Subject: Seven-axis teaching arm with a hand

Hello,

We make robotics equipment for universities and sell it through laboratory dealers. They ask for a bench-top robot arm of human size: seven axes, ending in a hand with three fingers and a thumb. We expect to sell 150 a year at a middle price.

Students write their own motion software for it, so the joint angles must be solvable in closed form. From shoulder to tool flange we need at least 500 mm. The wrist should bend at least 80 degrees each way in both directions, and the forearm should roll through at least 280 degrees in all. Shoulder and elbow should reach 200 degrees per second.

The flange is rated for 3 kg. The arm should lift that at full reach and hold it there while readings are taken. With an empty hand it should hold any pose for a whole lesson. The hand should wrap round a smooth 0.5 kg bottle and keep hold of it.

One person carries the arm between rooms, so arm, hand and whatever fixes them to the bench should weigh no more than 6.5 kg. It goes either on our rig plates, which have four M5 threads on 125 x 70 mm, or on bench tops 25 mm thick that may not be drilled.

Our supply gives 24 V DC through an XT60 plug, and its stop button cuts that supply. Arm and hand together may draw 348 W at peak. Commands come over CAN through an M12 connector. The rooms are dry, at 15 to 30 °C. Nothing may hang outside the arm for a sleeve to catch.

Dealers do the repairs. They must be able to change any drive with hand tools, and to order a broken part singly.

Kind regards,
Head of product

The designer's answer:

**Where the axes cross**

Closed-form joint angles want three axes meeting at the shoulder and three at the wrist. J1 is vertical, J2 is level and crosses it 145 mm above the bench, and J3 runs up the upper arm through the same point. J4 is the elbow. J5 rolls the forearm, and J6 and J7 cross on its axis. With 250 mm of upper arm, 265 of forearm and 59 to the flange, the reach is 574 mm.

**What the shoulder must hold**

The worst case is the arm stretched level. I estimate 3.7 kg beyond J2, centred 0.33 m out: 3.7 x 9.81 x 0.33 = 12.0 N m. The payload adds 3 x 9.81 x 0.574 = 16.9, so J2 sees 28.9 N m. At the elbow the payload gives 3 x 9.81 x 0.324 = 9.5 and the arm about 4.4, so 13.9. J3 sees the same when the forearm points sideways.

I choose bought 24 V modules with motor, planetary gearing, encoders and CAN driver in one case. A dealer can then swap a drive whole. The large one is 57 mm across and 53 long, rated 12 N m, 40 at peak, at 200 degrees per second. It serves J1 to J4. J2 can lift 3 kg at full reach but not hold it for long. A belt stage that brought 28.9 N m down to 12 would need 2.4 to 1 and leave 83 degrees per second, so I keep the direct drive. To make up the shortfall, J2 to J7 must get longer modules with spring-applied brakes, which hold a joint at rest or without supply, and links with room for them.

Moving the elbow's module to the base would take only 0.362 x 9.81 x 0.25 = 0.9 N m off J2, and would need a belt through three turning joints. The modules stay at their joints.

The wrist needs less: 3 x 9.81 x 0.059 = 1.7 N m, plus about 0.6 for the hand. A small module, 56 by 46 mm and rated 3.5 N m, does for J5 to J7.

**Shells and metal**

At 150 a year, moulds for large hollow links don't pay, and dealers want single spares. I print the links as load-bearing shells. Up to the elbow they are PETG. The shells beyond it are ABS, which is a sixth lighter where weight costs most torque. Printed holes are neither round nor exact, so dowel holes and bearing seats are reamed or bored afterwards.

Torque passes through aluminium 6061-T6. At J2 and J4 the driven cheek is clamped between a turned hub and a laser-cut plate, with six 8 mm sleeves tight in its web. At 40 N m each sleeve bears 40 / (6 x 0.0135) = 494 N on 8 x 4.3 mm of plastic, or 14 MPa, where PETG yields at about 50. The other cheek runs on a 17 x 26 mm bearing. Sleeves and axle have M4 threads for a puller, so the hinges come apart again.

**Rolling 325 degrees with the wires inside**

J1, J3 and J5 share one set of parts, but for the module and the stop plate. A 50 x 62 mm thin-section bearing stands 17.5 mm ahead of the module's face and takes the tipping load, with the arm at rest at most 28.9 / 0.0175 = 1,650 N. The module's own bearing takes as much the other way, so both ratings must be checked before release. The next link sits on three 5 mm dowels and six M4.

A round harness led straight through would be twisted through the whole 325 degrees of J5. A slip ring would put sliding contacts in the supply and the CAN line. Instead a flat band lies in about four turns, like a clock spring, between a 37 mm stem and a 60 mm bore. Its 0.08 mm strands see a change of 0.04 x (1/18.5 - 1/30), under 0.1% strain.

A lug on a thin plate meets a boss on the bearing ring 3 degrees past the range. At 40 N m the force is 40 / 0.035 = 1,140 N on 7.0 x 1.2 mm, or 135 MPa, metal on metal, against a yield point of 276. An arm that runs into it at speed hits harder. That force has still to be worked out, and these drives must get angle limits in their drivers that halt them short of the stop.

**A wrist with its centre taken**

J7's module fills the point where the wrist axes cross. J6's module beside it would reach 31.5 + 46 = 77.5 mm from the arm's middle. I set it back 85 mm in the wrist fork instead, where the arm stands out no more than 49 mm in that direction. A crank and two links of equal length carry its motion forward, one to one.

A single link would lose all its leverage at 90 degrees each way. With two pins 100 degrees apart on an 18 mm radius, each link still has 18 x sin 40° = 11.6 mm at both ends of travel. The crank runs in its own bearing, and the module is screwed down last, where the crank has put it.

**Fingers**

Each digit has two bus servos that pull the first segment by ball-ended rods. Together they bend it; against each other they swing it. One servo for each motion would leave bending with half the torque. A link bends the tip 80 degrees while the knuckle bends 86, which saves four servos. The pair gives 0.11 N m at the knuckle, and 0.34 at peak.

Fingertips, finger covers and palm are soft TPU, for grip on smooth bottles. The two kinds of finger cover are needed 600 times a year each, so they are moulded; the palm's soft shell is moulded too. A 3 mm aluminium plate carries the fingers and cools the hand's 6 V converter. Making the 6 V in the hand means sending 48 / 24 = 2 A down the arm, or about 2.2 with the converter's loss, rather than 8.

**Supply and bench**

At 24 V, 348 W is 14.5 A, so the inlet has a 15 A fuse. The hand's section has only one 22 AWG core for each pole, so it has a 3 A fuse of its own. Braking energy goes to a 6.8 ohm resistor on the base's aluminium lid, beside a cut-out that opens at 55 °C.

Four M5 holes match the rig plates. On a bench, two C-clamps grip the base's low wings. In the worst direction they need about 28.9 / (0.0575 + 0.0395) = 300 N each against tipping. J1's peak asks more, at a friction of 0.3 under the base: 40 / (0.3 x (0.066 + 0.068)) = 1,000 N each. That takes about 0.2 x 0.01 x 1,000 = 2 N m on the spindle, which a hand-tightened clamp gives. Their frames are aluminium; at the back, 100 mm from the screw, 1,000 N puts 1,000 x 100 / 2,140 = 47 MPa on them, far below yield.

**Building and repair**

The base is built first, with J1 and its coil, and then J2. The upper arm is built aside with J3 and lowered over J2. The forearm follows with J4 already plugged in and with J5 and the wrist fork on it, then the rest of the wrist and the finished hand. Every harness section has a plug at each end.

**Check against the brief**

- Closed-form axes: met. Reach: met, 574 mm against 500.
- Wrist bend: met for each axis while the other is straight, 90 degrees each way against 80. With J6 bent fully toward the side of the hand's bracket, that bracket meets a cheek well before J7 reaches 90, so the software that commands the arm must limit the two together; each drive knows only its own angle. Forearm roll: met, 325 degrees against 280.
- Speed: 200 degrees per second by the module's rating; to be tested under load.
- Lifting 3 kg at full reach: 28.9 N m against a 40 peak; to be tested. Modules of this size are also sold with a 27 N m peak, which is too little, so the order states 40. Holding it there: missed. J2 can hold 3 kg on the stretched arm only to about 24 degrees from upright, and J4, at 13.9 N m, is over its rating too.
- Holding the empty arm: 12.0 N m against 12 rated, with no reserve; to be tested for heat. The brakes' weight takes it over, so they must hold here too.
- 0.5 kg bottle: three fingers pressing 30 mm from their knuckles give 3 x 0.11 / 0.03 = 11 N. With friction of 0.5 on fingers and palm that holds 11 N against 4.9; to be tested. A fingertip pinch against the thumb holds only about 0.12 kg.
- Mass: to be tested. The budget is 4.67 kg with clamps, but a sum over the pieces comes to about 5.74, with the clamps' frames at 77 cm3 x 2.7 = 208 g each and not the budget's 109, and leads and board parts add about 0.45. That leaves 0.31 kg to the limit for brakes, longer links and finger springs, or 52 g for each braked joint. Whether they keep to that must be checked before the modules are ordered, and the first arm must be weighed. This is why the clamps' frames are aluminium: iron ones of that size would weigh 2 x 0.077 x (7.2 - 2.7) = 0.69 kg more and put the arm 0.38 over the limit before it had any brakes.
- Rig plate, bench, XT60 and M12: met, with 5.5 mm holes on 125 x 70 mm, 15 + 25 = 40 mm in 50 mm clamps, and both sockets in the base.
- 348 W: the hand takes 2.2 x 24 = 53 W, which leaves the drives 295. Keeping to that depends on current limits, which must still be set in the drives' own drivers so that arm and hand together keep to it; to be tested.
- Nothing to catch: to be tested through the full travel. Leads show in the shoulder fork's open front, in the elbow's slot, in the wrist's open mouth and along the hand's bracket, though none is led outside the arm's outline.
- 15 to 30 °C: to be tested. The crank bearing's seat is 0.1 mm tight and loses about 0.09 in 20 K of warming, and more as the ABS creeps. Beyond that only its keeper holds it.
- Drive changes with hand tools: to be tested. Single spares: met, since links and covers are separate pieces; they go out with their inserts in. Price: not costed; this must be done, with braked modules, before release.

One more weak spot remains. There are no brakes, so when the stop button cuts the supply the arm sinks and the hand lets go. The brakes will stop the first; for the second, each finger needs a spring that keeps it closed without current. For the bottle it must give at least 4.9 x 0.03 / 3 = 0.05 N m at the knuckle, which the servos' 0.11 must overcome to open the finger; where it fits has still to be worked out. Without both we can't release the arm, as a stop could drop its load on a student. The model doesn't have these changes yet: it still shows the short modules without brakes, links with room only for those, and fingers without the closing springs.

If play left one wrist link to carry J6's full 12 N m at the end of travel, it would take 12 / 0.0116 = 1,030 N and reach its yield point. Payload and hand need 2.3 N m, so J6's driver is set to give no more than 5, which puts at most 5 / 0.0116 = 430 N on the link. A spare drive for J6 needs the same setting.

design.py (build123d, millimetres) builds the pieces and their assembly, and ends with product, the parts list, where each made piece names the folder of its shop programs. Its other words: bodies: what moves as one, the first standing still; joins: how the copies of a body hold; joints: a tree, each at 0 in the pose drawn; loops: pins that close a linkage; cables: drawn only; order: each copy with the way it comes from, and how far; show: about six seconds of the product at work; stands: false if it is held, hung or bolted down; mounted: what a wall, door or bench holds; yearly: how many are made in a year; spec: the ratings, loads, sizes and flows of such a product; drives: what moves each axis; tools: tool points with their payload. Part 1 of 4:

FILE: design.py
"""Seven-axis desk arm with a four-digit hand: printed shells, bought joint modules, turned hubs."""

import functools
import math
from collections import defaultdict

from build123d import *


# ---- Axes and pose. In each link z runs along the arm, x along its hinge and y to its inner side.
SHOULDER_Z = 145
UPPER_ARM = 250
FOREARM = 265
FLANGE_Z = 59
POSE = {"J1": 2, "J2": 33.5, "J3": 3, "J4": 100, "J5": -9, "J6": -3, "J7": 40}
TRAVEL = {"J1": (-125, 145), "J2": (-35, 98), "J3": (-35, 190), "J4": (0, 135), "J5": (-125, 200), "J6": (-90, 90), "J7": (-90, 90)}  # J4 counted from the straight arm

# ---- Fits and screw holes
GAP = 0.5  # between links that turn on each other
SLIP = 0.4  # on the diameter of a printed seat
SEAM = 0.2
TIGHT = 0.02  # on the diameter of a reamed or bored press fit
PLUG_GRIP = 0.06
WALL = 3
LEAD_IN = 0.5
M3_CLEAR, M3_HEAD, M3_SINK = 3.4, 6.2, 6.8
M2_CLEAR, M2_HEAD = 2.4, 4.8
M4_CLEAR = 4.5
M5_CLEAR = 5.5
INSERT_D, INSERT_L, INSERT_HOLE = 4, 5, 7
M2_INSERT_D, M2_INSERT_L, M2_INSERT_HOLE = 3, 4, 6
PULLER_THREAD = 4  # M4, in what must be drawn out to take a hinge apart; an M3 screw passes its core
TAP_PILOT, TAP_CLEAR, TAP_HEAD = 1.85, 2.4, 4.8  # for 2.2 tapping screws
FAR = 120  # a cut that runs right out of a piece

# ---- Harness: four cores in a round sleeve, or a flat band of 22 AWG cores in the sections that are coiled in a joint
HARNESS_D, LEAD_R = 4, 31
BAND_T = 1.1
BAND_W, HAND_BAND_W, BAND_SLIT = 8 * BAND_T, 4 * BAND_T, BAND_T + SEAM
BAND_WAY = (10, 21.5)  # width and outer end of the gap in a link's foot
ROLL_TURNS, HAND_TURNS = 4, 2
WAY_W, WAY_L = 7.5, 14  # passes a board's plug
LEAD_FUSE, LEAD_FUSE_AT = (4, 10), (29.5, 11)  # over its sleeve; it stands on the plug of the hand's section, in the wrist carrier's window

# ---- Joint modules of the 4340 and 4310 size; z = 0 is the front face
LARGE_D, LARGE_L = 57, 53
SMALL_D, SMALL_L = 56, 46
PILOT_D, PILOT_H = 38, 1
OUTPUT_D, OUTPUT_H, OUTPUT_IN = 35, 1.5, 7
SPIGOT_D, SPIGOT_H = 10, 1.5
OUTPUT_PCD, CASE_PCD, BACK_PCD = 27, 50, 38
PLUG_W, PLUG_T, PLUG_FROM, PLUG_TO, PLUG_OFF, PLUG_BACK = 14, 6, 21, 33, 7.5, 7  # XT30 2+2
LARGE_PORTS = [(-42, -43, 6.5, 3), (-67, -24, 2.5, 2.5)]  # service socket and lamp window: angle, z, width, height

# ---- Roll joints J1, J3, J5; z = 0 is the rim of the link that holds the module
ROLL_BEARING = (50, 62, 6)  # 6710, at the rim, as far as it can be from the module's own bearing
RING_SEAT_D, HUB_SEAT_D = ROLL_BEARING[1] - TIGHT, ROLL_BEARING[0] - TIGHT  # the inner ring slides on the hub, so only the module's bearing sets the height
RING_D, RING_H, RING_TOP, RING_DECK, RING_BORE, RING_PCD = 78, 20.5, -1.5, 3, 60, 70
RING_PILOT, PILOT_LEAD, RING_CBORE, RING_CBORE_DEPTH = PILOT_D + TIGHT, 0.3, 6, 13.5
RING_ANGLES = [36 + 57.6 * k for k in range(6)]  # of its screws; the plugs pass between the last and the first
RING_FLAT_R, RING_FLATS = 34.8, [(a + b) / 2 for a, b in zip(RING_ANGLES, RING_ANGLES[1:])]
RING_FULL_FLATS = RING_FLATS[:2] + RING_FLATS[3:]  # the middle one ends under the stop boss
RING_WAIST_D, RING_RELIEF_R, RING_RELIEF_ARC = 64, 7, 24  # below the bearing each flat is relieved to the waist; the arc is in degrees
# A lug on the hub's stop plate meets a boss on the ring, metal on metal: 135 MPa at 40 N m.
STOP_PLATE_D, STOP_PLATE_T, STOP_LUG_R, STOP_ROOT, STOP_W, STOP_H, OVERTRAVEL = 53, 1.52, 38.5, 3, 5, 1.7, 3
HUB_STEM_D, HUB_FLOOR, HUB_RECESS, HUB_PCD, HUB_PIN_L = 37, 5, 33.5, 42, 14
HUB_TOP = GAP - STOP_PLATE_T
HUB_H = HUB_TOP - (RING_TOP - RING_H + OUTPUT_H)
WINDOW_W, WINDOW_R, RING_WINDOW_IN, RING_WINDOW_H, HUB_WINDOW_OUT = 13, 3, 26, 12.5, 22.5  # each passes a plug, and then takes a clip
CLIP_PLAY, CLIP_RING_H = 0.1, 4.5
ROLL_CLOCK = {"J1": -30, "J3": 90, "J5": 90}  # from the ring's window to the hub's, with the joint at 0
FOOT_T, FOOT_BORE, FOOT_DOWELS = 6, 27, (60, 180, 240)
PRESSURE_AF, PRESSURE_T, PRESSURE_R = 46, 2.28, 5
RIB_W, RIB_R, RIB_L, CLIP_RIB_R = 8, 31, 8.5, 36

# ---- Hinges J2 and J4; z = 0 is the module's front face
MOUNT_T = 6
TONGUE = LARGE_L / 2 + MOUNT_T
CHEEK_IN = TONGUE + GAP
DRIVE_HUB_D, DRIVE_HUB_H, DRIVE_PLATE_T, DISC_Z = 37, MOUNT_T + GAP - OUTPUT_H, 2.66, 13.5
SLEEVE_D, SLEEVE_SOCKET, SLEEVE_GRIP = 8, 2, 0.03
WEB_TOP = DISC_Z - DRIVE_PLATE_T
SLEEVE_L = WEB_TOP - MOUNT_T - GAP + SLEEVE_SOCKET
IDLER_BEARING = (17, 26, 5)  # 6803
IDLER_SOCKET, IDLER_CBORE_DEPTH, IDLER_LIP, IDLER_LIP_D = 2, 3.2, 1.5, 23
IDLER_WINDOW_D = 14  # four between the plate's screws save weight
AXLE_D, IDLER_SEAT_D = IDLER_BEARING[0] - TIGHT, IDLER_BEARING[1] - TIGHT  # the axle slides in, so no force goes through the balls
AXLE_L = IDLER_SOCKET + GAP + IDLER_LIP + IDLER_BEARING[2]
DISC_SEAT_D, DISC_D, DISC_TOP_D, DISC_BEVEL, DISC_PILOT_D, DISC_PILOT_H, DISC_WEB = 37.6, 36.6, 31, 1.7, 18, 0.5, 2.5
DISC_X = LARGE_L / 2 + DISC_Z

# ---- Base and column; the base takes four M5 on 125 x 70
BASE_W, BASE_L, WING_T, PAD_W, PAD_T, BASE_R = 150, 115, 15, 114, 23, 6
FIXING_X, FIXING_Y = 125, 70
COLUMN_D, COLUMN_TOP, COLUMN_BLEND, COLUMN_GAP = 85, 103, 4, 1.5
COLUMN_BORE, PLUG_CHANNEL, PLUG_WINDOW = 64, (30, 34.5), (36, 50, 4)  # the wall is closed behind the door but for this window
DOOR_TOP, DOOR_ANGLE, COLUMN_SEAM, SEAM_RUN = 74, 72, (0.5, 0.4), 11  # SEAM_RUN: degrees
DOOR_SCREWS = [(-11, -35.5), (11, -35.5)]
BAY_W, BAY_L, BAY_H, BAY_WAY = 106, 46, 20, (0, -27)
LID, LID_T, LID_HOLES = (110, 66), 2.66, (52, 56)
RESISTOR, RESISTOR_AT, RESISTOR_HOLE, BRAKE_OHMS = (21, 16, 5), (14, 5), 6, 6.8  # TO-247
CUT_OUT, CUT_OUT_AT, CUT_OUT_LUG, CUT_OUT_C = (15, 7.3, 3.9), (24, 17.5), (6, 0.8), 55  # in series with the resistor; the lug's reach and thickness
INLET_BOARD, INLET_HOLES, INLET_Z, BOARD_T, BOARD_HOLE = (72, 44), (64, 36), 18, 1.6, 3.2  # hangs with its parts downward
POWER_SOCKET, BUS_SOCKET, BRAKE_SOCKET, SIGNAL_SOCKETS = (23, 6), (-23, 6), (-18, -7), [(26.5, -8), (-26.5, -8)]
VOLTS, WATTS, HAND_VOLTS, HAND_WATTS = 24, 300, 6, 48
POWER_AT, POWER_SIZE, POWER_FLANGE, POWER_PITCH = (48.5, -30), (8.4, 16), (10.4, 28, 2.5), 22.5  # XT60 with a screw flange
SIGNAL_AT, SIGNAL_D, SIGNAL_AF, SPANNER_D = (41, 37), 12, 14, 25  # M12 panel socket
CLAMPS, CLAMP_T, BENCH_T = [(-66, 0), (66, -18)], 14, 25  # the bench top is left out
SPINDLE_D, SPINDLE_L, CLAMP_NUT = 10, 69, (-62, -37)

# ---- Shoulder carrier
CARRIER_W, CARRIER_BACK, CARRIER_FRONT, CARRIER_FLOOR = 74, -41, 45, 112
LEDGE_TOP, LEDGE_IN, LEDGE_NOTCH, LEDGE_ROUND, LEDGE_SILL = 125, -31, (-27, -16), 2, 1.5
UPRIGHT_R, UPRIGHT_IN, UPRIGHT_OPEN = 33, 24, (125, 215)
TIE_HOLES = [(-36, 120), (34, 131), (34, 121), (26, 116.5)]
UPRIGHT_LUG, LEDGE_STEP = [(-12, 175), (-27, 173), (-27, 169), (-22, 164)], (-34, 129)
J2_PLUGS = 20  # degrees below level

# ---- Shoulder fork
FORK_W, FORK_IN, FORK_R, FORK_ROUND, J3_SEAM = 100, 75, 35, 1.5, 63
FORK_CONE = [(48, J3_SEAM - GAP), (50, 56), (54.5, 38), (58, 12), (60.5, -9), (62, -36)]
FORK_LIP, FORK_FACET = 8.5, [(-49.5, 14), (-53, 44)]
FORK_FRONT = [(39, 8), (37.5, 26), (56, 52)]
FORK_FLOOR, FORK_MOUTH, FORK_RAMP, FORK_WALL, FORK_BOSS_D = 46.5, 53, (16, 28), 4, 48
FACET_RIBS, FACET_PITCH, RIM_RIBS = 15, 2, 4

# ---- Upper arm; rows are z, half width, back, front, fullness
UPPER_ROWS = [(J3_SEAM, 48, -48, 48, 2), (164, 46, -46, 45, 2), (195, 39, -57, 40, 2.6), (226, 39, -63, 36, 3.4), (266, 39, -57, 30, 5)]
ELBOW_W, ELBOW_R, ELBOW_BEVEL = 85, 39, 7
ELBOW_FACET = [(-35, 27), (-47, 15), (-47, -25), (-35, -44), (4, -40)]
ELBOW_TOP = [(-35, 27), (-66, 1)]
COVER_EDGE, COVER_TOP, COVER_CORNER = [(-19, 164), (-38, 203), (-46, 217), (-50, 222), (-54, 225.3)], 227, 14
COVER_SCREW_ANGLE, COVER_SCREW_Z, COVER_PAD_R = 32, 168.5, 40
SCALLOP_OUT, SCALLOP_SLOPE, SCALLOP_L = 7.7, 27, 24
ELBOW_WALL, ELBOW_WALL_Z, ELBOW_WINDOW = 7, (125, 150), (30, 184, 214, 10)  # the wall thickens and runs on under the cover

# ---- Forearm
DRUM_R, DRUM_WALL, DRUM_SLOT = 38, 2.5, (-55, 80)
DRUM_SLOT_W = PLUG_T + HARNESS_D + 1.5  # passes a plug edgewise with its round lead, but no finger
FOREARM_R, J5_R, J5_SEAM = 43, 41.5, 128
FOREARM_BORE_R, FOREARM_BORE_Z, FOREARM_BORE_RAMP = 40, (66, 96), 4  # the wall is thinner between the tongue's root and the ribs of J5
POCKET, POCKET_HOLE_Z = [(31.5, 58), (43, 72)], 63
CHEEK_RELIEF = [(-6, 43), (21, 55), (33, 59)]

# ---- Wrist fork; rows are z, centre, radius
WRIST_ROWS = [(J5_SEAM + GAP, 0, J5_R), (146, -2, 40.5), (167, -3, 44.5), (197, -3, 52), (226, -3, 63)]
WRIST_W, WRIST_BELLY, WRIST_TOP, WRIST_SPLIT, WRIST_FLOOR = 82, 43, -49, -35.5, 137
WRIST_SIDE, WRIST_SIDE_Y, WRIST_SIDE_Z = 2.2, 22, 196  # the sides are thinner, short of belly and mouth
WRIST_TONGUE, TONGUE_R, TONGUE_BLEND, TONGUE_ROUND = [(41, 224), (25.5, 232)], 20, 12, 2
WRIST_MOUTH = [(-36, 219), (-22, 212), (-6, 211.5), (15, 217.5), (36, 224)]
BELLY_IN, TOP_IN, TOP_ROOT = 36, -42.5, 143
TOP_OUTLINE = [(12, 160), (19.5, 170), (31.5, 197), (35, 204), (50, 204), (50, 300)]
TOP_RECESS, TOP_RECESS_R, TOP_RECESS_FLOOR = [(8, 173), (28, 202)], 3, 2.5  # under the tail, which only covers the links
POST_IN, POST_Z, POST_DEPTH = 33.6, (204, 224), 9
TOP_SCREWS, TOP_DOWELS, TOP_PIN, TOP_DOWEL_IN = [(x, z) for x in (-37, 37) for z in (208.5, 220)], [(x, 214.25) for x in (-37, 37)], (3, 10), 6
J6_Z, J6_BACK, J6_WALL = 180, 30, 5
J6_RECESS_D = 26  # in the seat, between the module's screws
# Two links turn J6 like coupling rods: their pins stand 100 degrees apart, so one pulls while the other passes its dead point
# The crank runs in a bearing whose seat is bored in one set-up with the pivot's, at the links' length; the module is screwed down last, where the crank has put it.
CRANK_R, CRANK_SPREAD, CRANK_D, CRANK_T, CRANK_SEAT, CRANK_RECESS, CRANK_FLOOR = 18, 100, 46, 9.5, 7, 18, 2.5
CRANK_POCKET_D, CRANK_POCKET_DEPTH, CRANK_POCKET_R, CRANK_POCKET_ANGLES = 8, 8, 17, (-60, 0, 60, 180)  # between its screws, clear of the pins; they save weight
CRANK_BEARING, CRANK_HOUSING_D, CRANK_LIP_D, CRANK_LIP = (45, 58, 7), 66, 55, 2  # 6809
CRANK_JOURNAL_D, CRANK_SEAT_D = CRANK_BEARING[0] - TIGHT, CRANK_BEARING[1] - 0.1  # the seat is still tight when 20 K warmer, and a keeper clamps the outer ring on the lip
KEEPER_D, KEEPER_T, KEEPER_PROUD, KEEPER_NIP = 62, 2.66, 1, 0.1
KEEPER_PCD, KEEPER_ANGLES, KEEPER_EAR = 67, (45, 135, 245, 295), 10.4
LEVER_Y, LEVER_T, LEVER_BOSS_D, LEVER_PAD = -32, 4, 10, 11
LEVER_WINDOW_D, LEVER_WINDOW_R, LEVER_WINDOW_ANGLES = 12, 13.5, (-65, 65)  # they save weight
LINK_L = FOREARM - J6_Z
LINK_EYES = [(0, 0), (LINK_L, 0)]
LINK_T, LINK_W, LINK_EYE, LINK_BOW, LINK_KNEE = 4.76, 7.5, 12, 11.3, 23
BUSH_D, BUSH_L, BUSH_FLANGE_D, BUSH_FLANGE_T, BUSH_PLAY, LINK_PIN_DEPTH = 7, 5, 11, 1, 0.08, 6.2
PIVOT_BEARING = (5, 13, 4)  # 695
DOWEL_HOLE, DOWEL_SLIP, PIVOT_SEAT_D = PIVOT_BEARING[0] - TIGHT, PIVOT_BEARING[0] + TIGHT, PIVOT_BEARING[1] + TIGHT
PIVOT_LIP_D, PIVOT_RELIEF, PIVOT_HOLE, PIVOT_COLLAR, PIVOT_PIN_L, DOWEL_DEPTH = 11, 1, 3.5, 7.4, 12, 7.2
CUP_D, CUP_END, CUP_BACK, CUP_ROUND = 63, -36, -30, 8
CUP_WINDOW = (-27, -2, -22, 15)
CUP_TIES = (-42, 0, 42)  # holes in its rounded rim
ARM_IN, ARM_T, ARM_W, FLANGE_D, FLANGE_T = 24, 7, 40, 62, 6
FLANGE_HOLES = (34, 18)
CUP_LIP_D, ADAPTER_BOSS_D, ADAPTER_DISC_T, BAND_GROOVE = 59.4, 36, 2.5, (4.3, 1.4)  # the harness is coiled between lip and boss

# ---- Hand; z along the fingers, x toward the thumb, y to the back. Digits: knuckle, fan angle, bend in the pose
FINGERS = {"index": ((24, 10.5, 101), 0, 36), "middle": ((-10, 10.5, 95.5), -6, 40), "ring": ((-43.5, 10.5, 85), -13.5, 36)}
THUMB_AT, THUMB_ANGLE, THUMB_BEND, THUMB_SWING = (24, -30, 30), 20, 28, 14
SWING, BEND = 20, 86
PALM_ROWS = [(7, -36, 39, -37, 3), (32, -50, 43, -27, 3.6), (57, -58, 45, -16, 5), (83, -60, 45, -10.5, 6), (109, -60, 45, -9, 6)]  # z, left, right, front, fullness
PALM_BACK, PALM_MID, PALM_SEAM, PALM_WALL = 40, 16, 28, 1.8
PALM_EDGE = [(-64, 63), (-35, 74), (-7, 83), (20, 88), (49, 90)]
BACK_EDGE = [(-64, 78), (-35, 91), (-7, 100), (20, 106), (49, 107)]
THUMB_WINDOW, THUMB_WINDOW_AT = (35, 36, 8), (20.5, 31.5)
LUG_D, LUG_T, LUG_RIB = 6, 9, 1.2
PLATE_Y, PLATE_T = 23, 3.04  # aluminium: it carries the fingers and cools the converter
PLATE_BACK = PLATE_Y + PLATE_T
PLATE_OUTLINE = [(-31, 7.5), (33, 7.5), (39.5, 50), (39.5, 101), (30, 105), (10, 102), (-20, 97), (-48, 87), (-55, 76), (-55, 65), (-49, 40)]
PLATE_WINDOW, PLATE_WINDOW_AT, KNUCKLE_SLOT = (12, 16, 3.5), (-23, 26.5), 11
WIRE_BUSH_WALL, WIRE_BUSH_TIGHT, WIRE_BUSH_FLANGE, WIRE_BUSH_FLANGE_T = 1, 0.1, (13.6, 17.6, 5.5), 1  # its bore passes the hub lead's Micro-Fit plug, 9.9 x 8.3 over the latch
SHELL_SCREWS = [(30, 13), (-31.5, 18), (36, 48), (-39, 30)]
PLATE_SCREWS, PLATE_WALL, PLATE_FOOT = [(x, z) for x in (-9, 21) for z in (12, 27)], 5.4, 7
PLATE_RELIEF, PLATE_RELIEF_AT = (20, 14, 4), (6, 19.5)  # between those four screws; it saves weight
BACK_SCREWS, BACK_POST = [(7, 96), (-27.5, 87), (31.5, 29), (-32, 31)], 4
VENT, VENT_PITCH, VENT_COUNT = (2, 18), 4.5, 7  # over the converter
SPACER, GAP_PAD, CONVERTER_AT = (2.2, 5, 2.5), (14, 16), (9.3, 9.5)  # on the hand board
POST_WASHER = (3.2, 9, 0.8)  # ISO 7093, wider than the bush's bore
INTERFACE_D, INTERFACE_H, FLOOR_T, HAND_WAY = 50, 5, 2, (2, 33)
HAND_BOARD, HAND_BOARD_AT, HAND_BOARD_HOLES = (48, 36), (-1, PLATE_BACK + SPACER[2], 30), [(20.5, -14.5), (20.5, 14.5), (-20.5, 14.5)]  # on the palm plate's back
HAND_INLET, HAND_OUTLET, OUTLET_PITCH = (-6, -5), (21, -3.5), 3  # the outlet is a Micro-Fit 3.0 socket under the board, and stands in the wire bush
HUB_BOARD, HUB_BOARD_AT, HUB_BOARD_HOLES = (22, 30), (-14.5, 0, 10), [(-7.5, -11.5), (7.5, 11.5)]
HUB_INLET, HUB_PITCH = (3, -9.3), 3.96  # JST VH
SERVO_SOCKETS = [(x, y) for y in (-3.2, 1.2, 5.6) for x in (-6.7, 0, 6.7)][:8]

# ---- One digit; the origin is the knuckle
FIRST_L, TIP_L, TIP_DOME, DIGIT_W = 53, 41, 28, 23
FRAME_Y, FRAME_T, FRAME_W, FRAME_END, NOSE_D = 4.5, 8, 24, -46, 10
POST_BUSH, POST_D, POST_PLAY = (6.02, 7), 5.98, 0.1  # the post is milled, and runs in a bush
SERVO_X, SERVO_W, SERVO_FROM, SERVO_TO, SERVO_H, SERVO_AXIS = 6.1, 12, -38.6, -15.4, 21, -32.5  # SCS0009
SERVO_HOLES, SERVO_TAB = (-41, -13), 1.5
FRAME_SCREWS = [(-8, -9), (8, -9), (0, -42.5)]
HORN_R, HORN_FACE, HORN_T = 6.6, -7.7, 3.9
BALL_D, BALL_NECK, BALL_H, ROD_L, ROD_D, EYE_D, EYE_T = 4.3, 2.8, 2.5, 33.75, 2, 5.6, 1.7
EAR, EAR_D, EAR_X, EAR_PILOT = (-5, 3.5), 5.6, 8.3, 1.7
LINK_A, LINK_B = (-6, -1.1), (5, -3.5)  # the tip bends 80 degrees while the knuckle bends 86
TIP_LINK_T, TIP_LINK_W = 3.04, 3.4  # aluminium plate, where a printed link would buckle
TIP_LINK_L = math.dist(LINK_A, (LINK_B[0], FIRST_L + LINK_B[1]))
CORE_W, SLOT_W, BONE_W, BONE_END_D, BONE_BACK, BONE_FRONT = 8, 3.6, 14.6, 7.2, 10, -5
PIN_D, PIN_RUN, LOBE_D = 2, 2.03, 5.2
PIN_HOLE = PIN_D - TIGHT
FIRST_SCREW, FIRST_SEAT, TIP_SCREW, TIP_SEAT = (4.3, 31), 8.7, (1.7, 22.5), 7
TIP_BONE, TIP_BONE_W, TIP_NECK = (-4, 6, 31), 10.4, 9  # front, back, length
TIP_CUSHION = (8, 5)  # a hollow ahead of the bone
# The soft covers are cored from the middle joint; rows are z, half width, front, back, fullness
FIRST_CORE = [(9, 9.3, -7.4, 12.3, 2.5), (FIRST_L, 9.5, -7.6, 12.5, 2.5)]
TIP_CORE = [(0, 9.5, -7.3, 12.2, 2.4), (TIP_DOME, 9.3, -7.1, 9.1, 2), (33, 8.4, -6.9, 8, 2), (37, 5.6, -5.2, 5.2, 2), (38.5, 3, -3.2, 2.6, 2)]
FIRST_CORE_FLOOR, FIRST_CORNER = [(15, 10.5), (4, 11.5), (-10, 19)], 2.4  # the first cover holds its bone by the corners
COVER_RIB, COVER_PAD = 1.2, 7  # the tip cover stands on four ribs; a pad lies under each screw

# Beyond the elbow, where weight counts most, the prints are ABS, from a heated chamber and with the shrinkage calibrated
SHELL, LIGHT, SOFT, ALUMINIUM, GREY = "PETG", "ABS", "TPU", "aluminium 6061-T6", "#979d9e plastic"
CUT, KEEP = Mode.SUBTRACT, Mode.INTERSECT


# ---- Features. Across x a point is (y, z), across y it is (x, z), across z it is (x, y).
def polar(r, angle):
    return r * math.cos(math.radians(angle)), r * math.sin(math.radians(angle))


def circle_of(pcd, count, first=0):
    return [polar(pcd / 2, first + 360 * k / count) for k in range(count)]


def corners(w, h):
    return [(i * w / 2, j * h / 2) for i in (-1, 1) for j in (-1, 1)]


def frame(origin, z, x=None):
    return Plane(origin, x_dir=x, z_dir=z).location


def start_plane(axis, a, b):
    return {"x": Plane.YZ.offset(min(a, b)), "y": Plane.XZ.offset(-max(a, b)), "z": Plane.XY.offset(min(a, b))}[axis]


def pull(sketch, axis, a, b, mode):
    extrude(sketch, amount=abs(b - a), dir=start_plane(axis, a, b).z_dir, mode=mode)


def boss(axis, d, a, b, at=((0, 0),), mode=Mode.ADD):
    """Cylinders along the axis from a to b."""
    with BuildSketch(start_plane(axis, a, b)) as s:
        with Locations(*at):
            Circle(d / 2)
    pull(s.sketch, axis, a, b, mode)


def bore(axis, d, a, b, at=((0, 0),)):
    boss(axis, d, a, b, at, CUT)


def prism(axis, points, a, b, r=0, mode=Mode.ADD):
    with BuildSketch(start_plane(axis, a, b)) as s:
        Polygon(*points, align=None)
        if r:
            fillet(s.vertices(), r)
    pull(s.sketch, axis, a, b, mode)


def block(x, y, z, r=0, mode=Mode.ADD):
    prism("z", [(x[0], y[0]), (x[1], y[0]), (x[1], y[1]), (x[0], y[1])], *z, r, mode)


def bar(axis, p, q, d, a, b, mode=Mode.ADD):
    """A round-ended bar from p to q."""
    with BuildSketch(start_plane(axis, a, b)) as s:
        SlotCenterPoint(((p[0] + q[0]) / 2, (p[1] + q[1]) / 2), q, d)
    pull(s.sketch, axis, a, b, mode)


def turned(profile, at=Location(), mode=Mode.ADD):
    """A profile of (radius, z) revolved about the z of "at"."""
    with BuildSketch(Plane(at * Rot(90, 0, 0))) as s:
        Polygon(*profile, align=None)
    revolve(s.sketch, Axis(at.position, Plane(at).z_dir), mode=mode)


def countersunk(holes, bottom, top, at=Location()):
    """Holes along the z of "at" for M3 countersunk screws."""
    for spot in holes:
        turned([(0, bottom), (M3_CLEAR / 2, bottom), (M3_CLEAR / 2, top - (M3_SINK - M3_CLEAR) / 2), (M3_SINK / 2, top), (0, top)], at * Pos(*spot), CUT)


def way(at, a, b):
    """A slot along x for the harness and its plug."""
    (x, y), half = at, WAY_L / 2
    block((x - half, x + half), (y - WAY_W / 2, y + WAY_W / 2), (a, b), 1.5, CUT)


def oval(z, x0, x1, y0, y1, n, n_back=None, mid=None):
    """A section at height z: n = 2 is an ellipse, 6 nearly square; n_back holds beyond the widest line."""
    mid = (y0 + y1) / 2 if mid is None else mid
    points = []
    for k in range(32):
        c, s = polar(1, 360 * k / 32)
        power = n_back if n_back and s > 0 else n
        r = (abs(c) ** power + abs(s) ** power) ** (-1 / power)
        points.append(Vector((x0 + x1) / 2 + (x1 - x0) / 2 * r * c, mid + (y1 - mid if s > 0 else mid - y0) * r * s, z))
    return Wire([Edge.make_spline(points, periodic=True, parameters=list(range(33)))])


def both(half):
    return -half, half


def mirrored(right):
    return [*right, *[(-x, z) for x, z in reversed(right)]]


SIX = circle_of(OUTPUT_PCD, 6)
CASE_HOLES = circle_of(CASE_PCD, 6, 30)
BACK_HOLES = circle_of(BACK_PCD, 4, 45)
IDLER_WINDOWS = circle_of(BACK_PCD, 4)
RING_HOLES = [polar(RING_PCD / 2, angle) for angle in RING_ANGLES]
HUB_HOLES = circle_of(HUB_PCD, 6, 30)
HUB_DOWELS = [polar(HUB_PCD / 2, angle) for angle in FOOT_DOWELS]
KEEPER_HOLES = [polar(KEEPER_PCD / 2, angle) for angle in KEEPER_ANGLES]
RING_UNDER = RING_TOP - RING_H

# ---- Where the joints sit in their links
J1_SEAT = Pos(0, 0, COLUMN_TOP + COLUMN_GAP - GAP) * Rot(0, 0, -90)
J2_SEAT = frame((LARGE_L / 2, 0, SHOULDER_Z), (1, 0, 0), (0, *polar(-1, J2_PLUGS)))
HINGE_FOOT = frame((LARGE_L / 2, 0, 0), (1, 0, 0), (0, 0, 1))
IDLER_FOOT = frame((-LARGE_L / 2, 0, 0), (-1, 0, 0), (0, 0, 1))
J3_SEAT = frame((0, 0, J3_SEAM), (0, 0, -1), (0, -1, 0))
J5_SEAT = Pos(0, 0, J5_SEAM) * Rot(0, 0, -90)
J1_FOOT, J3_FOOT, J5_FOOT = (seat * Rot(0, 0, clock) for seat, clock in zip((J1_SEAT, J3_SEAT, J5_SEAT), ROLL_CLOCK.values()))
J6_SEAT = frame((0, J6_BACK - SMALL_L, J6_Z), (0, -1, 0), (0, 0, 1))
J7_SEAT = frame((CUP_BACK + SMALL_L, 0, 0), (1, 0, 0), (0, 0, -1))
J7_FOOT = J7_SEAT * Rot(0, 0, 30)
INLET_SEAT = Pos(0, 0, INLET_Z) * Rot(180, 0, 0)
HAND_BOARD_SEAT = frame(HAND_BOARD_AT, (0, 1, 0), (-1, 0, 0))
KEEPER_SEAT = frame((0, WRIST_SPLIT - KEEPER_PROUD + KEEPER_T, J6_Z), (0, -1, 0), (1, 0, 0))
LEVER_SEAT = frame((0, LEVER_Y, 0), (0, -1, 0), (0, 0, 1))
BOARD_SCREWS = [(HAND_BOARD_AT[0] - u, HAND_BOARD_AT[2] + v) for u, v in HAND_BOARD_HOLES]
CRANK_H = J6_BACK - SMALL_L - OUTPUT_H - LEVER_Y + LEVER_T
LEVER_H = LEVER_Y - TOP_IN
CRANK_PINS = [polar(CRANK_R, 180 + side * CRANK_SPREAD / 2) for side in (-1, 1)]
CRANK_HOLES = circle_of(OUTPUT_PCD, 6, 30)
CRANK_POCKETS = [polar(CRANK_POCKET_R, angle) for angle in CRANK_POCKET_ANGLES]
LEVER_HOLES = circle_of(2 * CRANK_R, 2)
LEVER_WINDOWS = [polar(LEVER_WINDOW_R, angle) for angle in LEVER_WINDOW_ANGLES]
POWER_SCREWS = [(0, y) for y in both(POWER_PITCH / 2)]
THUMB = frame(THUMB_AT, (*polar(1, THUMB_ANGLE - 90), 0), (*polar(-1, THUMB_ANGLE), 0))
DIGITS = {name: (Pos(*at) * Rot(0, fan, 0), bend) for name, (at, fan, bend) in FINGERS.items()} | {"thumb": (THUMB, THUMB_BEND)}


# ==== Seats that several links share
@functools.cache
def ring_ribs():
    """Six ribs that carry and centre a bearing ring, and a seventh that shuts its clip in."""
    with BuildPart() as p:
        with Locations(*[Rot(0, 0, angle) * Pos(RIB_R, 0, RING_UNDER - RIB_L) for angle in RING_ANGLES]):
            Box(RIB_R, RIB_W, RIB_L - RING_UNDER, align=(Align.MIN, Align.CENTER, Align.MIN))
        block((CLIP_RIB_R, 2 * RIB_R), both(RIB_W / 2), (RING_UNDER - RIB_L, 0))
    return p.part


@functools.cache
def ring_seat():
    """The room of a bearing ring and of its six inserts."""
    r = (RING_D + SLIP) / 2
    with BuildPart() as p:
        turned([(0, RING_UNDER), (r, RING_UNDER), (r, RING_TOP), (r + LEAD_IN, RING_TOP + LEAD_IN), (r + LEAD_IN, LEAD_IN), (0, LEAD_IN)])
        boss("z", INSERT_D, RING_UNDER - INSERT_HOLE, RING_UNDER, RING_HOLES)
    return p.part


def roll_sweep(joint):
    """From the ring's window to the hub's at the joint's two stops."""
    low, high = TRAVEL[joint]
    return ROLL_CLOCK[joint] + low - OVERTRAVEL, ROLL_CLOCK[joint] + high + OVERTRAVEL


def pressure_outline(more=0.0):
    with BuildSketch() as s:
        RegularPolygon(PRESSURE_AF / 2 + more, 6, major_radius=False, rotation=30)
        fillet(s.vertices(), PRESSURE_R + more)
    return s.sketch


def band_way():
    """The hole in a link's foot: a plug passes its middle, and the band lies in its gap."""
    width, end = BAND_WAY
    with BuildSketch() as s:
        with Locations((end / 2, 0)):
            RectangleRounded(end, width, 1.5)
        Circle(FOOT_BORE / 2)
    return s.sketch


def roll_foot(at):
    """Cuts the flat foot by which a link lies on a stop plate and its hub: the pressure plate's seat, and holes for screws, dowels and harness."""
    top = GAP + FOOT_T
    with BuildPart() as cuts:
        extrude(Plane.XY.offset(top) * pressure_outline(SLIP), amount=2 * FOOT_T)
        boss("z", M4_CLEAR, 0, top, HUB_HOLES)
        boss("z", DOWEL_HOLE, 0, top, HUB_DOWELS)
        extrude(band_way(), amount=top, dir=(0, 0, 1))
    add(at * cuts.part, mode=CUT)


@functools.cache
def hinge_seat():
    """The room of a large module that slides in from the idler side and is screwed to the far wall."""
    r, mouth = (LARGE_D + SLIP) / 2, -LARGE_L - MOUNT_T
    with BuildPart() as p:
        turned([(0, 0), (r, 0), (r, mouth + LEAD_IN), (r + 2 * LEAD_IN, mouth - LEAD_IN), (0, mouth - LEAD_IN)])
        boss("z", PILOT_D + SLIP, 0, MOUNT_T + 1)
        for at in CASE_HOLES:  # countersunk screws centre the module and bear on the whole wall
            turned([(0, 0), (M3_CLEAR / 2, 0), (M3_CLEAR / 2, MOUNT_T - (M3_SINK - M3_CLEAR) / 2), (M3_SINK / 2, MOUNT_T), (M3_SINK / 2, MOUNT_T + 1), (0, MOUNT_T + 1)], Pos(*at))
    return p.part


def cheek_bores(at):
    """In the right cheek a web that is bolted between drive hub and drive plate, in the left a bearing seat, and in each a disc's recess."""
    seat = MOUNT_T + GAP + IDLER_LIP
    r, top = IDLER_SEAT_D / 2, seat + IDLER_BEARING[2]
    with BuildPart() as drive:
        boss("z", DISC_SEAT_D, WEB_TOP, FAR / 4)
        bore("z", DISC_PILOT_D, WEB_TOP, DISC_Z - DISC_PILOT_H)
        boss("z", SLEEVE_D - SLEEVE_GRIP, MOUNT_T, WEB_TOP, SIX)
        boss("z", M3_CLEAR, MOUNT_T, DISC_Z)
    with BuildPart() as idler:
        turned([(0, MOUNT_T), (IDLER_LIP_D / 2, MOUNT_T), (IDLER_LIP_D / 2, seat), (r, seat), (r, top - LEAD_IN), (r + LEAD_IN, top), (DISC_SEAT_D / 2, top), (DISC_SEAT_D / 2, FAR / 4), (0, FAR / 4)])
    add([at * HINGE_FOOT * drive.part, at * IDLER_FOOT * idler.part], mode=CUT)


def pivot_seat(at):
    """A blind seat for a wrist pivot bearing, which opens toward the z of "at"."""
    r, depth = PIVOT_SEAT_D / 2, PIVOT_BEARING[2]
    turned([(0, 0), (r + LEAD_IN, 0), (r, -LEAD_IN), (r, -depth), (PIVOT_LIP_D / 2, -depth), (PIVOT_LIP_D / 2, -depth - PIVOT_RELIEF), (PIVOT_HOLE / 2, -depth - PIVOT_RELIEF), (PIVOT_HOLE / 2, -FAR / 8), (0, -FAR / 8)], at, CUT)


# ==== Base
def column(bore_d):
    r, blend = COLUMN_D / 2, COLUMN_BLEND
    with BuildPart() as p:
        with BuildSketch(Plane.XZ):
            with BuildLine():
                Polyline((r, PAD_T + blend), (r, COLUMN_TOP), (bore_d / 2, COLUMN_TOP), (bore_d / 2, PAD_T), (r + blend, PAD_T))
                RadiusArc((r + blend, PAD_T), (r, PAD_T + blend), blend)
            make_face()
        revolve(axis=Axis.Z)
    return p.part


def door_room(less):
    x, y = polar(FAR / 2, DOOR_ANGLE - 90)
    with BuildPart() as p:
        prism("z", [(0, -less), (x, y - less), (x, -FAR), (-x, -FAR), (-x, y - less)], PAD_T, DOOR_TOP - less)
        bore("z", RING_D + SLIP + 2 * less, PAD_T, DOOR_TOP)
    return p.part


def make_base():
    """The column's wall runs on behind the door and stands on the solid pad; the door is only a cover."""
    (seam_w, seam_depth), (window_w, window_top, window_r), ring_under = COLUMN_SEAM, PLUG_WINDOW, J1_SEAT.position.Z + RING_UNDER
    with BuildPart() as ribs:
        add(J1_SEAT * ring_ribs())
        boss("z", RING_D, 0, ring_under, mode=KEEP)
    with BuildPart() as p:
        block(both(BASE_W / 2), both(BASE_L / 2), (0, WING_T), BASE_R)
        fillet(p.faces().sort_by(Axis.Z)[-1].edges(), 2.5)
        block(both(PAD_W / 2), both(BASE_L / 2), (0, PAD_T), BASE_R)
        fillet(p.faces().sort_by(Axis.Z)[-1].edges(), 2.5)
        add([column(COLUMN_BORE), ribs.part])
        add([door_room(0), J1_SEAT * ring_seat()], mode=CUT)
        with Locations(*[Rot(0, 0, side * DOOR_ANGLE - 90) * Pos(COLUMN_D / 2, 0, DOOR_TOP) for side in (-1, 1)]):  # the door's seams run on to the rim
            Box(2 * seam_depth, seam_w, COLUMN_TOP - DOOR_TOP, align=(Align.CENTER, Align.CENTER, Align.MIN), mode=CUT)
        for start in (DOOR_ANGLE, -DOOR_ANGLE - SEAM_RUN):  # and its top seam a little way round
            with BuildSketch(Plane(Rot(0, 0, start - 90) * Pos(COLUMN_D / 2, 0, DOOR_TOP) * Rot(90, 0, 0))):
                Rectangle(2 * seam_depth, seam_w)
            revolve(axis=Axis.Z, revolution_arc=SEAM_RUN, mode=CUT)
        block(both(PLUG_CHANNEL[0] / 2), (-PLUG_CHANNEL[1], 0), (PAD_T, ring_under), 2, CUT)
        prism("y", mirrored([(window_w / 2, PAD_T), (window_w / 2, window_top)]), -COLUMN_D, 0, window_r, CUT)
        block(both(BAY_W / 2), both(BAY_L / 2), (0, BAY_H), WALL, CUT)
        block(both((LID[0] + SLIP) / 2), both((LID[1] + SLIP) / 2), (0, LID_T), WALL, CUT)
        way(BAY_WAY, 0, PAD_T)
        block(both(WAY_L / 2), (BAY_WAY[1], 0), (0, BAY_H), mode=CUT)
        boss("z", 2 * INSERT_D, INLET_Z, PAD_T, corners(*INLET_HOLES))
        bore("z", INSERT_D, INLET_Z, INLET_Z + INSERT_HOLE, corners(*INLET_HOLES))
        bore("z", INSERT_D, LID_T, LID_T + INSERT_HOLE, corners(*LID_HOLES))
        bore("z", M5_CLEAR, 0, WING_T, corners(FIXING_X, FIXING_Y))
        bore("z", M3_CLEAR, 0, PAD_T, DOOR_SCREWS)
        bore("z", M3_HEAD, 0, PAD_T - WALL, DOOR_SCREWS)
        (x, y), (w, l) = POWER_AT, [size + SLIP for size in POWER_SIZE]
        block((x - w / 2, x + w / 2), (y - l / 2, y + l / 2), (0, PAD_T), mode=CUT)
        block((x - w / 2, x + w / 2), (y, 0), (0, PAD_T - 9), mode=CUT)
        ears = [(x + dx, y + dy) for dx, dy in POWER_SCREWS]
        boss("z", 5.6, PAD_T - 9, PAD_T - 1, ears[1:])
        bore("z", TAP_PILOT, PAD_T - 9, PAD_T, ears)
        bore("z", SIGNAL_D + SLIP, 0, PAD_T, [SIGNAL_AT])
        bore("z", SPANNER_D, 0, PAD_T - WALL, [SIGNAL_AT])
        bar("z", SIGNAL_AT, (SIGNAL_AT[0] + 4, BAY_L / 2 - 4), WAY_W, 0, PAD_T - 9, CUT)
    return p.part


def make_column_door():
    with BuildPart() as p:
        add(column(COLUMN_BORE))
        add(door_room(SEAM), mode=KEEP)
        boss("z", COLUMN_D + COLUMN_BLEND, PAD_T, DOOR_TOP, mode=KEEP)  # the blend's feather edge is left off
        for x, y in DOOR_SCREWS:
            bar("z", (x, y), (x, y - 1), 2 * INSERT_D, PAD_T, PAD_T + INSERT_HOLE + 2)
        bore("z", INSERT_D, PAD_T, PAD_T + INSERT_HOLE, DOOR_SCREWS)
    return p.part


LID_SCREWS = [*corners(*LID_HOLES), RESISTOR_AT, CUT_OUT_AT]


def lid_outline():
    with BuildSketch() as s:
        RectangleRounded(*LID, WALL)
    return s.sketch


def make_bay_lid():
    """Shuts the bay from below, and takes the brake resistor's heat to the cut-out beside it."""
    with BuildPart() as p:
        extrude(lid_outline(), amount=LID_T, dir=(0, 0, 1))
        for at in LID_SCREWS:
            turned([(0, 0), (M3_SINK / 2, 0), (M3_CLEAR / 2, (M3_SINK - M3_CLEAR) / 2), (M3_CLEAR / 2, LID_T), (0, LID_T)], Pos(*at), CUT)
    return p.part

# ==== Shoulder
def make_shoulder_carrier():
    under, top, half = COLUMN_TOP + COLUMN_GAP, SHOULDER_Z + UPRIGHT_R, CARRIER_W / 2
    with BuildPart() as p:
        prism("x", [(CARRIER_BACK, under), (CARRIER_FRONT - 3, under), (CARRIER_FRONT, under + 3), (CARRIER_FRONT, CARRIER_FLOOR), (39, CARRIER_FLOOR + 5), (39, 137), (31, 137), (26, 120), (LEDGE_IN + 5, 120),
                    (LEDGE_IN, LEDGE_TOP), (CARRIER_BACK + 3, LEDGE_TOP), (CARRIER_BACK, LEDGE_TOP - 3)], -half, half, LEDGE_ROUND)
        block(both(half), (CARRIER_BACK, CARRIER_FRONT), (under, SHOULDER_Z), 3, KEEP)
        block(both(UPRIGHT_IN), (LEDGE_IN, 35), (CARRIER_FLOOR, SHOULDER_Z), 2, CUT)
        for side in (-1, 1):
            boss("x", 2 * UPRIGHT_R, side * UPRIGHT_IN, side * TONGUE, [(0, SHOULDER_Z)])
            block((side * UPRIGHT_IN, side * TONGUE), both(UPRIGHT_R - 1), (CARRIER_FLOOR, SHOULDER_Z))
            bore("x", LARGE_D + 2, side * TONGUE, side * half, [(0, SHOULDER_Z)])
        prism("x", UPRIGHT_LUG, UPRIGHT_IN, TONGUE)
        prism("x", [(LEDGE_STEP[0], CARRIER_FLOOR), LEDGE_STEP, (LEDGE_IN, SHOULDER_Z), (LEDGE_IN + 2, CARRIER_FLOOR)], UPRIGHT_IN, TONGUE)
        block(LEDGE_NOTCH, (CARRIER_BACK, LEDGE_IN + 2), (CARRIER_FLOOR - 1, LEDGE_TOP), mode=CUT)
        block((-half, LEDGE_NOTCH[0]), (CARRIER_BACK, CARRIER_BACK + LEDGE_SILL), (CARRIER_FLOOR - 1, LEDGE_TOP), mode=CUT)  # the lug beside the notch stands back on a sill
        add(J2_SEAT * hinge_seat(), mode=CUT)
        upper, lower = ((z - SHOULDER_Z) / math.tan(math.radians(angle)) for z, angle in zip((top, LEDGE_TOP), UPRIGHT_OPEN))
        prism("x", [(0, SHOULDER_Z), (upper, top), (CARRIER_BACK, top), (CARRIER_BACK, LEDGE_TOP), (lower, LEDGE_TOP)], -TONGUE, -UPRIGHT_IN, mode=CUT)  # the idler's cradle is open at the back
        roll_foot(J1_FOOT)
        bore("x", M3_CLEAR, -half, LEDGE_NOTCH[1] + 6, TIE_HOLES[:1])
        bore("x", M3_CLEAR, -half, 4 - UPRIGHT_IN, TIE_HOLES[1:])
    return p.part


def fork_cone(less, top):
    with BuildSketch(Plane.XZ) as s:
        with BuildLine():
            side = Spline(*[(r - less, z) for r, z in FORK_CONE])
            Polyline(side @ 1, (0, FORK_CONE[-1][1]), (0, FORK_CONE[0][1]), side @ 0)
        make_face()
    revolve(s.sketch, Axis.Z)
    block(both(FAR), both(FAR), (-FAR, top), mode=KEEP)


def make_shoulder_fork():
    (y0, z0), (y1, z1) = FORK_FACET
    with BuildPart() as hollow:
        fork_cone(FORK_WALL, FORK_FLOOR)
        block(both(FORK_IN / 2), (y0 + FORK_WALL, FAR), (0, FAR), mode=KEEP)
        prism("x", [(-FAR, -FAR), (FAR, -FAR), (FAR, FORK_MOUTH), (FORK_RAMP[1], FORK_MOUTH), (FORK_RAMP[0], FORK_FLOOR), (-20, FORK_FLOOR), (-20, FORK_LIP), (-FAR, FORK_LIP)], *both(FORK_IN / 2))
    with BuildPart() as sides:
        with BuildSketch(Plane.YZ):
            with BuildLine():
                heel, toe = (-math.sqrt(FORK_R**2 - FORK_LIP**2), FORK_LIP), polar(FORK_R, -15)
                Polyline(toe, *FORK_FRONT, (FORK_FRONT[-1][0], J3_SEAM), (y1, J3_SEAM), (y1, z1), (y0, z0))
                RadiusArc((y0, z0), (y0 + z0 - FORK_LIP, FORK_LIP), FORK_LIP - z0)
                Line((y0 + z0 - FORK_LIP, FORK_LIP), heel)
                ThreePointArc(heel, (0, -FORK_R), toe)
            make_face()
        extrude(amount=FORK_W / 2, both=True)
        fillet(sides.faces().filter_by(Axis.X).edges(), FORK_ROUND)
    with BuildPart() as p:
        fork_cone(0, J3_SEAM)
        add(sides.part, mode=KEEP)
        add(hollow.part, mode=CUT)
        with BuildSketch(Plane.YZ):  # ribbed patch
            with Locations(*[(y0 + (y1 - y0) * k * FACET_PITCH / (z1 - z0), z0 + k * FACET_PITCH + 1) for k in range(FACET_RIBS)]):
                Rectangle(1, 1)
        extrude(amount=FORK_IN / 2, both=True, mode=CUT)
        with BuildSketch(Plane.YZ):  # ribs on the cheeks' rims
            with Locations(*[(-math.sqrt(FORK_R**2 - (k * FACET_PITCH) ** 2), -k * FACET_PITCH) for k in range(RIM_RIBS)]):
                Rectangle(0.8, 1)
        extrude(amount=FORK_W / 2, both=True, mode=CUT)
        for side in (-1, 1):
            boss("x", FORK_BOSS_D, side * CHEEK_IN, side * (FORK_IN / 2 + 1))
        cheek_bores(Location())
        roll_foot(J3_FOOT)
    return p.part


def pivot_disc(outer):
    """The disc that hides a hinge's screws; z = 0 lies on the drive plate."""
    top = outer - DISC_X
    with BuildPart() as p:
        turned([(M3_CLEAR / 2, -DISC_PILOT_H), (DISC_PILOT_D / 2, -DISC_PILOT_H), (DISC_PILOT_D / 2, 0), (DISC_D / 2, 0), (DISC_D / 2, top - DISC_BEVEL), (DISC_TOP_D / 2, top), (M3_SINK / 2, top),
                *([(M3_SINK / 2, DISC_WEB)] if top > DISC_WEB else []), (M3_CLEAR / 2, DISC_WEB - (M3_SINK - M3_CLEAR) / 2)])
    return p.part


def make_shoulder_disc():
    return pivot_disc(FORK_W / 2)


def make_elbow_disc():
    return pivot_disc(ELBOW_W / 2)


# ==== Upper arm
ELBOW = Pos(0, 0, UPPER_ARM)
FOLDED = ELBOW * Rot(-TRAVEL["J4"][1], 0, 0)


def upper_tube(less):
    rows = [(z - (k == 0) * less, -w + less, w - less, back + less, front - less, n) for k, (z, w, back, front, n) in enumerate(UPPER_ROWS)]
    return Solid.make_loft([oval(*row) for row in rows], ruled=True)


def upper_room():
    """The tube's inside: the wall thickens toward the elbow."""
    low, high, *rest = UPPER_ROWS
    between = [[a + (b - a) * (z - low[0]) / (high[0] - low[0]) for a, b in zip(low, high)] for z in ELBOW_WALL_Z]
    rows = [((low[0] - WALL, *low[1:]), WALL), (between[0], WALL), *[(row, ELBOW_WALL) for row in (between[1], high, *rest)]]
    return Solid.make_loft([oval(z, -w + less, w - less, back + less, front - less, n) for (z, w, back, front, n), less in rows], ruled=True)


def elbow_outline(x, grow):
    spread = [(-0.2, -0.2), (-0.6, -0.4), (-0.1, 0), (-0.2, -1), (0, -1.3)]
    points = [(y + grow * u, z + grow * v) for (y, z), (u, v) in zip(ELBOW_FACET, spread)]
    chin, crown = polar(ELBOW_R, -55), polar(ELBOW_R, 132)
    with BuildLine(Plane.YZ.offset(x)) as outline:
        Polyline(crown, *points, chin)
        ThreePointArc(chin, (ELBOW_R, 0), crown)
    return ELBOW * outline.wire()


def fold_room(more):
    """What the folded forearm takes out of the upper arm's front."""
    (y0, z0), (y1, z1) = POCKET
    with BuildPart() as p:
        boss("z", 2 * (FOREARM_R + more), z0 - 4 - more, 2 * FAR)
        prism("x", [(y0 + more, 0), (y0 + more, z0 - more / 2), (y1 + 2 + more, z1 + 2 - more / 2), (FAR, FAR), (FAR, 0)], *both(FAR), mode=CUT)
        prism("x", [(-FAR, 0), (y0 + more, 0), (y0 + more, z0), (-FAR, z0)], *both(CHEEK_IN))
    return FOLDED * p.part


@functools.cache
def upper_shell():
    half = ELBOW_W / 2
    (y0, z0), (y1, z1) = ELBOW_TOP
    with BuildPart() as hollow:
        add(upper_room())
        add([fold_room(WALL + 1), J3_SEAT * ring_ribs()], mode=CUT)
        block(both(FAR), both(FAR), (UPPER_ARM, 2 * UPPER_ARM), mode=CUT)
        for side in (-1, 1):
            block((side * (CHEEK_IN - 1), side * FAR), both(FAR), (UPPER_ROWS[2][0] - 6, 2 * UPPER_ARM), mode=CUT)
    with BuildPart() as p:
        add(upper_tube(0))
        add(Solid.make_loft([elbow_outline(*s) for s in ((-half, 0), (ELBOW_BEVEL - half, ELBOW_BEVEL), (half - ELBOW_BEVEL, ELBOW_BEVEL), (half, 0))], ruled=True))
        prism("x", [(y0, UPPER_ARM + z0 + 1), (y1, UPPER_ARM + z1 + 1), (y1, 2 * UPPER_ARM), (y0, 2 * UPPER_ARM)], *both(FAR), mode=CUT)
        add([hollow.part, fold_room(1)], mode=CUT)
        bore("x", 2 * (DRUM_R + 1.5), *both(CHEEK_IN), [(0, UPPER_ARM)])
        block(both(CHEEK_IN - 1), (-15, -9), (205, 215), mode=CUT)  # blunt ends on the pocket's wall and on the cheeks
        prism("x", [(22, 196), (22, 217.5), (31, 226), (FAR, 196)], *both(FAR), mode=CUT)
        prism("x", [(-DRUM_R - 1, UPPER_ARM), (FAR, UPPER_ARM), (FAR, UPPER_ARM + FAR), (-DRUM_R - 22, UPPER_ARM + FAR)], *both(CHEEK_IN), mode=CUT)
    return p.part


@functools.cache
def cover_room(less):
    (y0, z0), *edge = COVER_EDGE
    with BuildPart() as p:
        prism("x", [(y0, z0 + less), *edge, (edge[-1][0] - 5, COVER_TOP), (-FAR, COVER_TOP), (-FAR, z0 + less)], *both(FAR))
        w, top = ELBOW_W / 2 + 3 - less, COVER_TOP - less
        prism("y", [(-w, 0), (w, 0), (w, top), (-w, top)], -FAR, 0, COVER_CORNER, KEEP)
        add(upper_tube(WALL + SEAM - less), mode=CUT)
    return p.part


COVER_SCREWS = [frame((*polar(COVER_PAD_R, side * COVER_SCREW_ANGLE - 90), COVER_SCREW_Z), (*polar(1, side * COVER_SCREW_ANGLE - 90), 0), (0, 0, 1)) for side in (-1, 1)]


def make_upper_arm():
    foot, (w, low, high, r) = COVER_EDGE[0][1] - COVER_SCREW_Z, ELBOW_WINDOW
    with BuildPart() as tab:  # carries a screw of the cover
        prism("y", [(11, 0), (5, -8), (foot - 4, -8), (foot - 12, 0)], -9, 9)
    with BuildPart() as pocket:
        block((foot, 4.5), both(6.5), (0, 2 * WALL))
        boss("z", INSERT_D, -INSERT_HOLE, 0)
    with BuildPart() as p:
        add(upper_shell())
        add([cover_room(0), J3_SEAT * ring_seat()], mode=CUT)
        add([at * tab.part for at in COVER_SCREWS])
        add([at * pocket.part for at in COVER_SCREWS], mode=CUT)
        prism("y", mirrored([(w / 2, low), (w / 2, high)]), -FAR, -FAR / 4, r, CUT)  # the harness is laid through it
        cheek_bores(ELBOW)
    return p.part


def make_elbow_cover():
    with BuildPart() as pad:
        boss("z", 8, 0, 5)
    with BuildPart() as hole:
        boss("z", M3_CLEAR, 0, 4)
        boss("z", M3_HEAD, 3, 14)
        with Locations(Pos(0, 0, SCALLOP_OUT) * Rot(0, 90 - SCALLOP_SLOPE, 0)):  # scallop above the screw
            Cylinder(M3_HEAD / 2 - GAP, SCALLOP_L, align=(Align.CENTER, Align.CENTER, Align.MIN))
    with BuildPart() as p:
        add(upper_shell())
        add(cover_room(SEAM), mode=KEEP)
        add([at * pad.part for at in COVER_SCREWS])
        add([at * hole.part for at in COVER_SCREWS], mode=CUT)
    return p.part


# ==== Forearm
def make_forearm():
    (y0, z0), (y1, z1) = POCKET
    inner, half, (low, high) = J5_R - WALL, LARGE_L / 2, FOREARM_BORE_Z
    with BuildPart() as hollow:
        turned([(0, 0), (inner + 1, 0), (inner, J5_SEAM), (0, J5_SEAM)])
        turned([(0, low), (inner, low), (FOREARM_BORE_R, low + FOREARM_BORE_RAMP), (FOREARM_BORE_R, high - FOREARM_BORE_RAMP), (inner, high), (0, high)])
        prism("x", [(-30, 16), (-FOREARM_R, 50), (-FOREARM_R, J5_SEAM), (y1, J5_SEAM), (y1, z1 + 4), (y0 - 2.8, z0 + 1), (y0 - 2.8, 16)], *both(FAR), mode=KEEP)
        for side in (-1, 1):
            block((side * half, side * FAR), both(FAR), (0, z0 + 2), mode=CUT)
        add(J5_SEAT * ring_ribs(), mode=CUT)
        boss("x", 2 * (DRUM_R - DRUM_WALL), -half, half)
    with BuildPart() as p:
        turned([(0, 0), (FOREARM_R, 0), (FOREARM_R, 35), (J5_R, J5_SEAM), (0, J5_SEAM)])
        prism("x", [(-DRUM_R + 1, 0), (-FOREARM_R - 1, 38), (-FOREARM_R - 1, J5_SEAM), (y1, J5_SEAM), (y1, z1), (y0, z0), (y0, 0)], *both(FAR), mode=KEEP)
        boss("x", 2 * DRUM_R, *both(TONGUE))
        for side in (-1, 1):  # room for the upper arm's cheeks
            prism("x", [(-FAR, -FAR), (-FAR, 24), (-30, 31), (-19, 39), *CHEEK_RELIEF, (FAR, CHEEK_RELIEF[-1][1]), (FAR, -FAR)], side * TONGUE, side * FAR, mode=CUT)
        add([hollow.part, J5_SEAT * ring_seat(), HINGE_FOOT * hinge_seat()], mode=CUT)
        plugs = PLUG_OFF + PLUG_W / 2 + 2 * GAP  # the module slides in with both leads plugged; they leave the plugs along its axis, and go ahead through this slot
        block((-TONGUE, -half), both(plugs), (0, PLUG_TO + 3 * GAP), mode=CUT)
        bore("y", M3_CLEAR, y0 - 1, FAR, [(0, POCKET_HOLE_Z)])
        a, b = DRUM_SLOT
        prism("x", [(0, 0), *[polar(FAR / 2, angle - 90) for angle in (a, (a + b) / 2, b)]], *both(DRUM_SLOT_W / 2), mode=CUT)
    return p.part


# ==== Wrist
def wrist_flare(less):
    return Solid.make_loft([Wire.make_circle(r - less, Plane((0, y, z))) for z, y, r in WRIST_ROWS])


def wrist_tongue(inner, outer, root):
    """The end of a wrist cheek, which carries a pivot of J6; its outer rim is rounded."""
    (_, shoulder), (neck_x, neck_z) = WRIST_TONGUE
    right = [(neck_x, root), (WRIST_W / 2 - WALL, shoulder - 4), *WRIST_TONGUE, (TONGUE_R, FOREARM)]
    with BuildPart() as p:
        with BuildSketch(start_plane("y", inner, outer)) as s:
            with BuildLine():
                Polyline(*mirrored(right[::-1]))
                ThreePointArc((-TONGUE_R, FOREARM), (0, FOREARM + TONGUE_R), (TONGUE_R, FOREARM))
            make_face()
            fillet([v for v in s.vertices() if v.Y in (neck_z, FOREARM)], TONGUE_BLEND)
        extrude(amount=abs(outer - inner))
        fillet([edge for edge in p.edges() if abs(edge.center().Y - outer) < 1e-4 and edge.center().Z > shoulder], TONGUE_ROUND)
    return p.part


@functools.cache
def wrist_skin():
    with BuildPart() as p:
        add(wrist_flare(0))
        block(both(WRIST_W / 2), (WRIST_TOP, WRIST_BELLY), (0, WRIST_TONGUE[0][1]), mode=KEEP)
    return p.part


def keeper_rim(more=0.0):
    with BuildSketch() as s:
        Circle(KEEPER_D / 2 + more)
        with Locations(*KEEPER_HOLES):
            Circle(KEEPER_EAR / 2 + more)
        fillet([v for v in s.vertices() if abs(math.hypot(v.X, v.Y) - KEEPER_D / 2 - more) < 1e-4 and abs(v.Y) > 1], 2 - more)
    return s.sketch


def make_bearing_keeper():
    """Clamps the outer ring of the crank's bearing, so that it neither turns nor walks when the seat is warm."""
    with BuildPart() as p:
        extrude(keeper_rim(), amount=KEEPER_T, dir=(0, 0, 1))
        bore("z", CRANK_LIP_D, 0, KEEPER_T)
        countersunk(KEEPER_HOLES, 0, KEEPER_T)
    return p.part
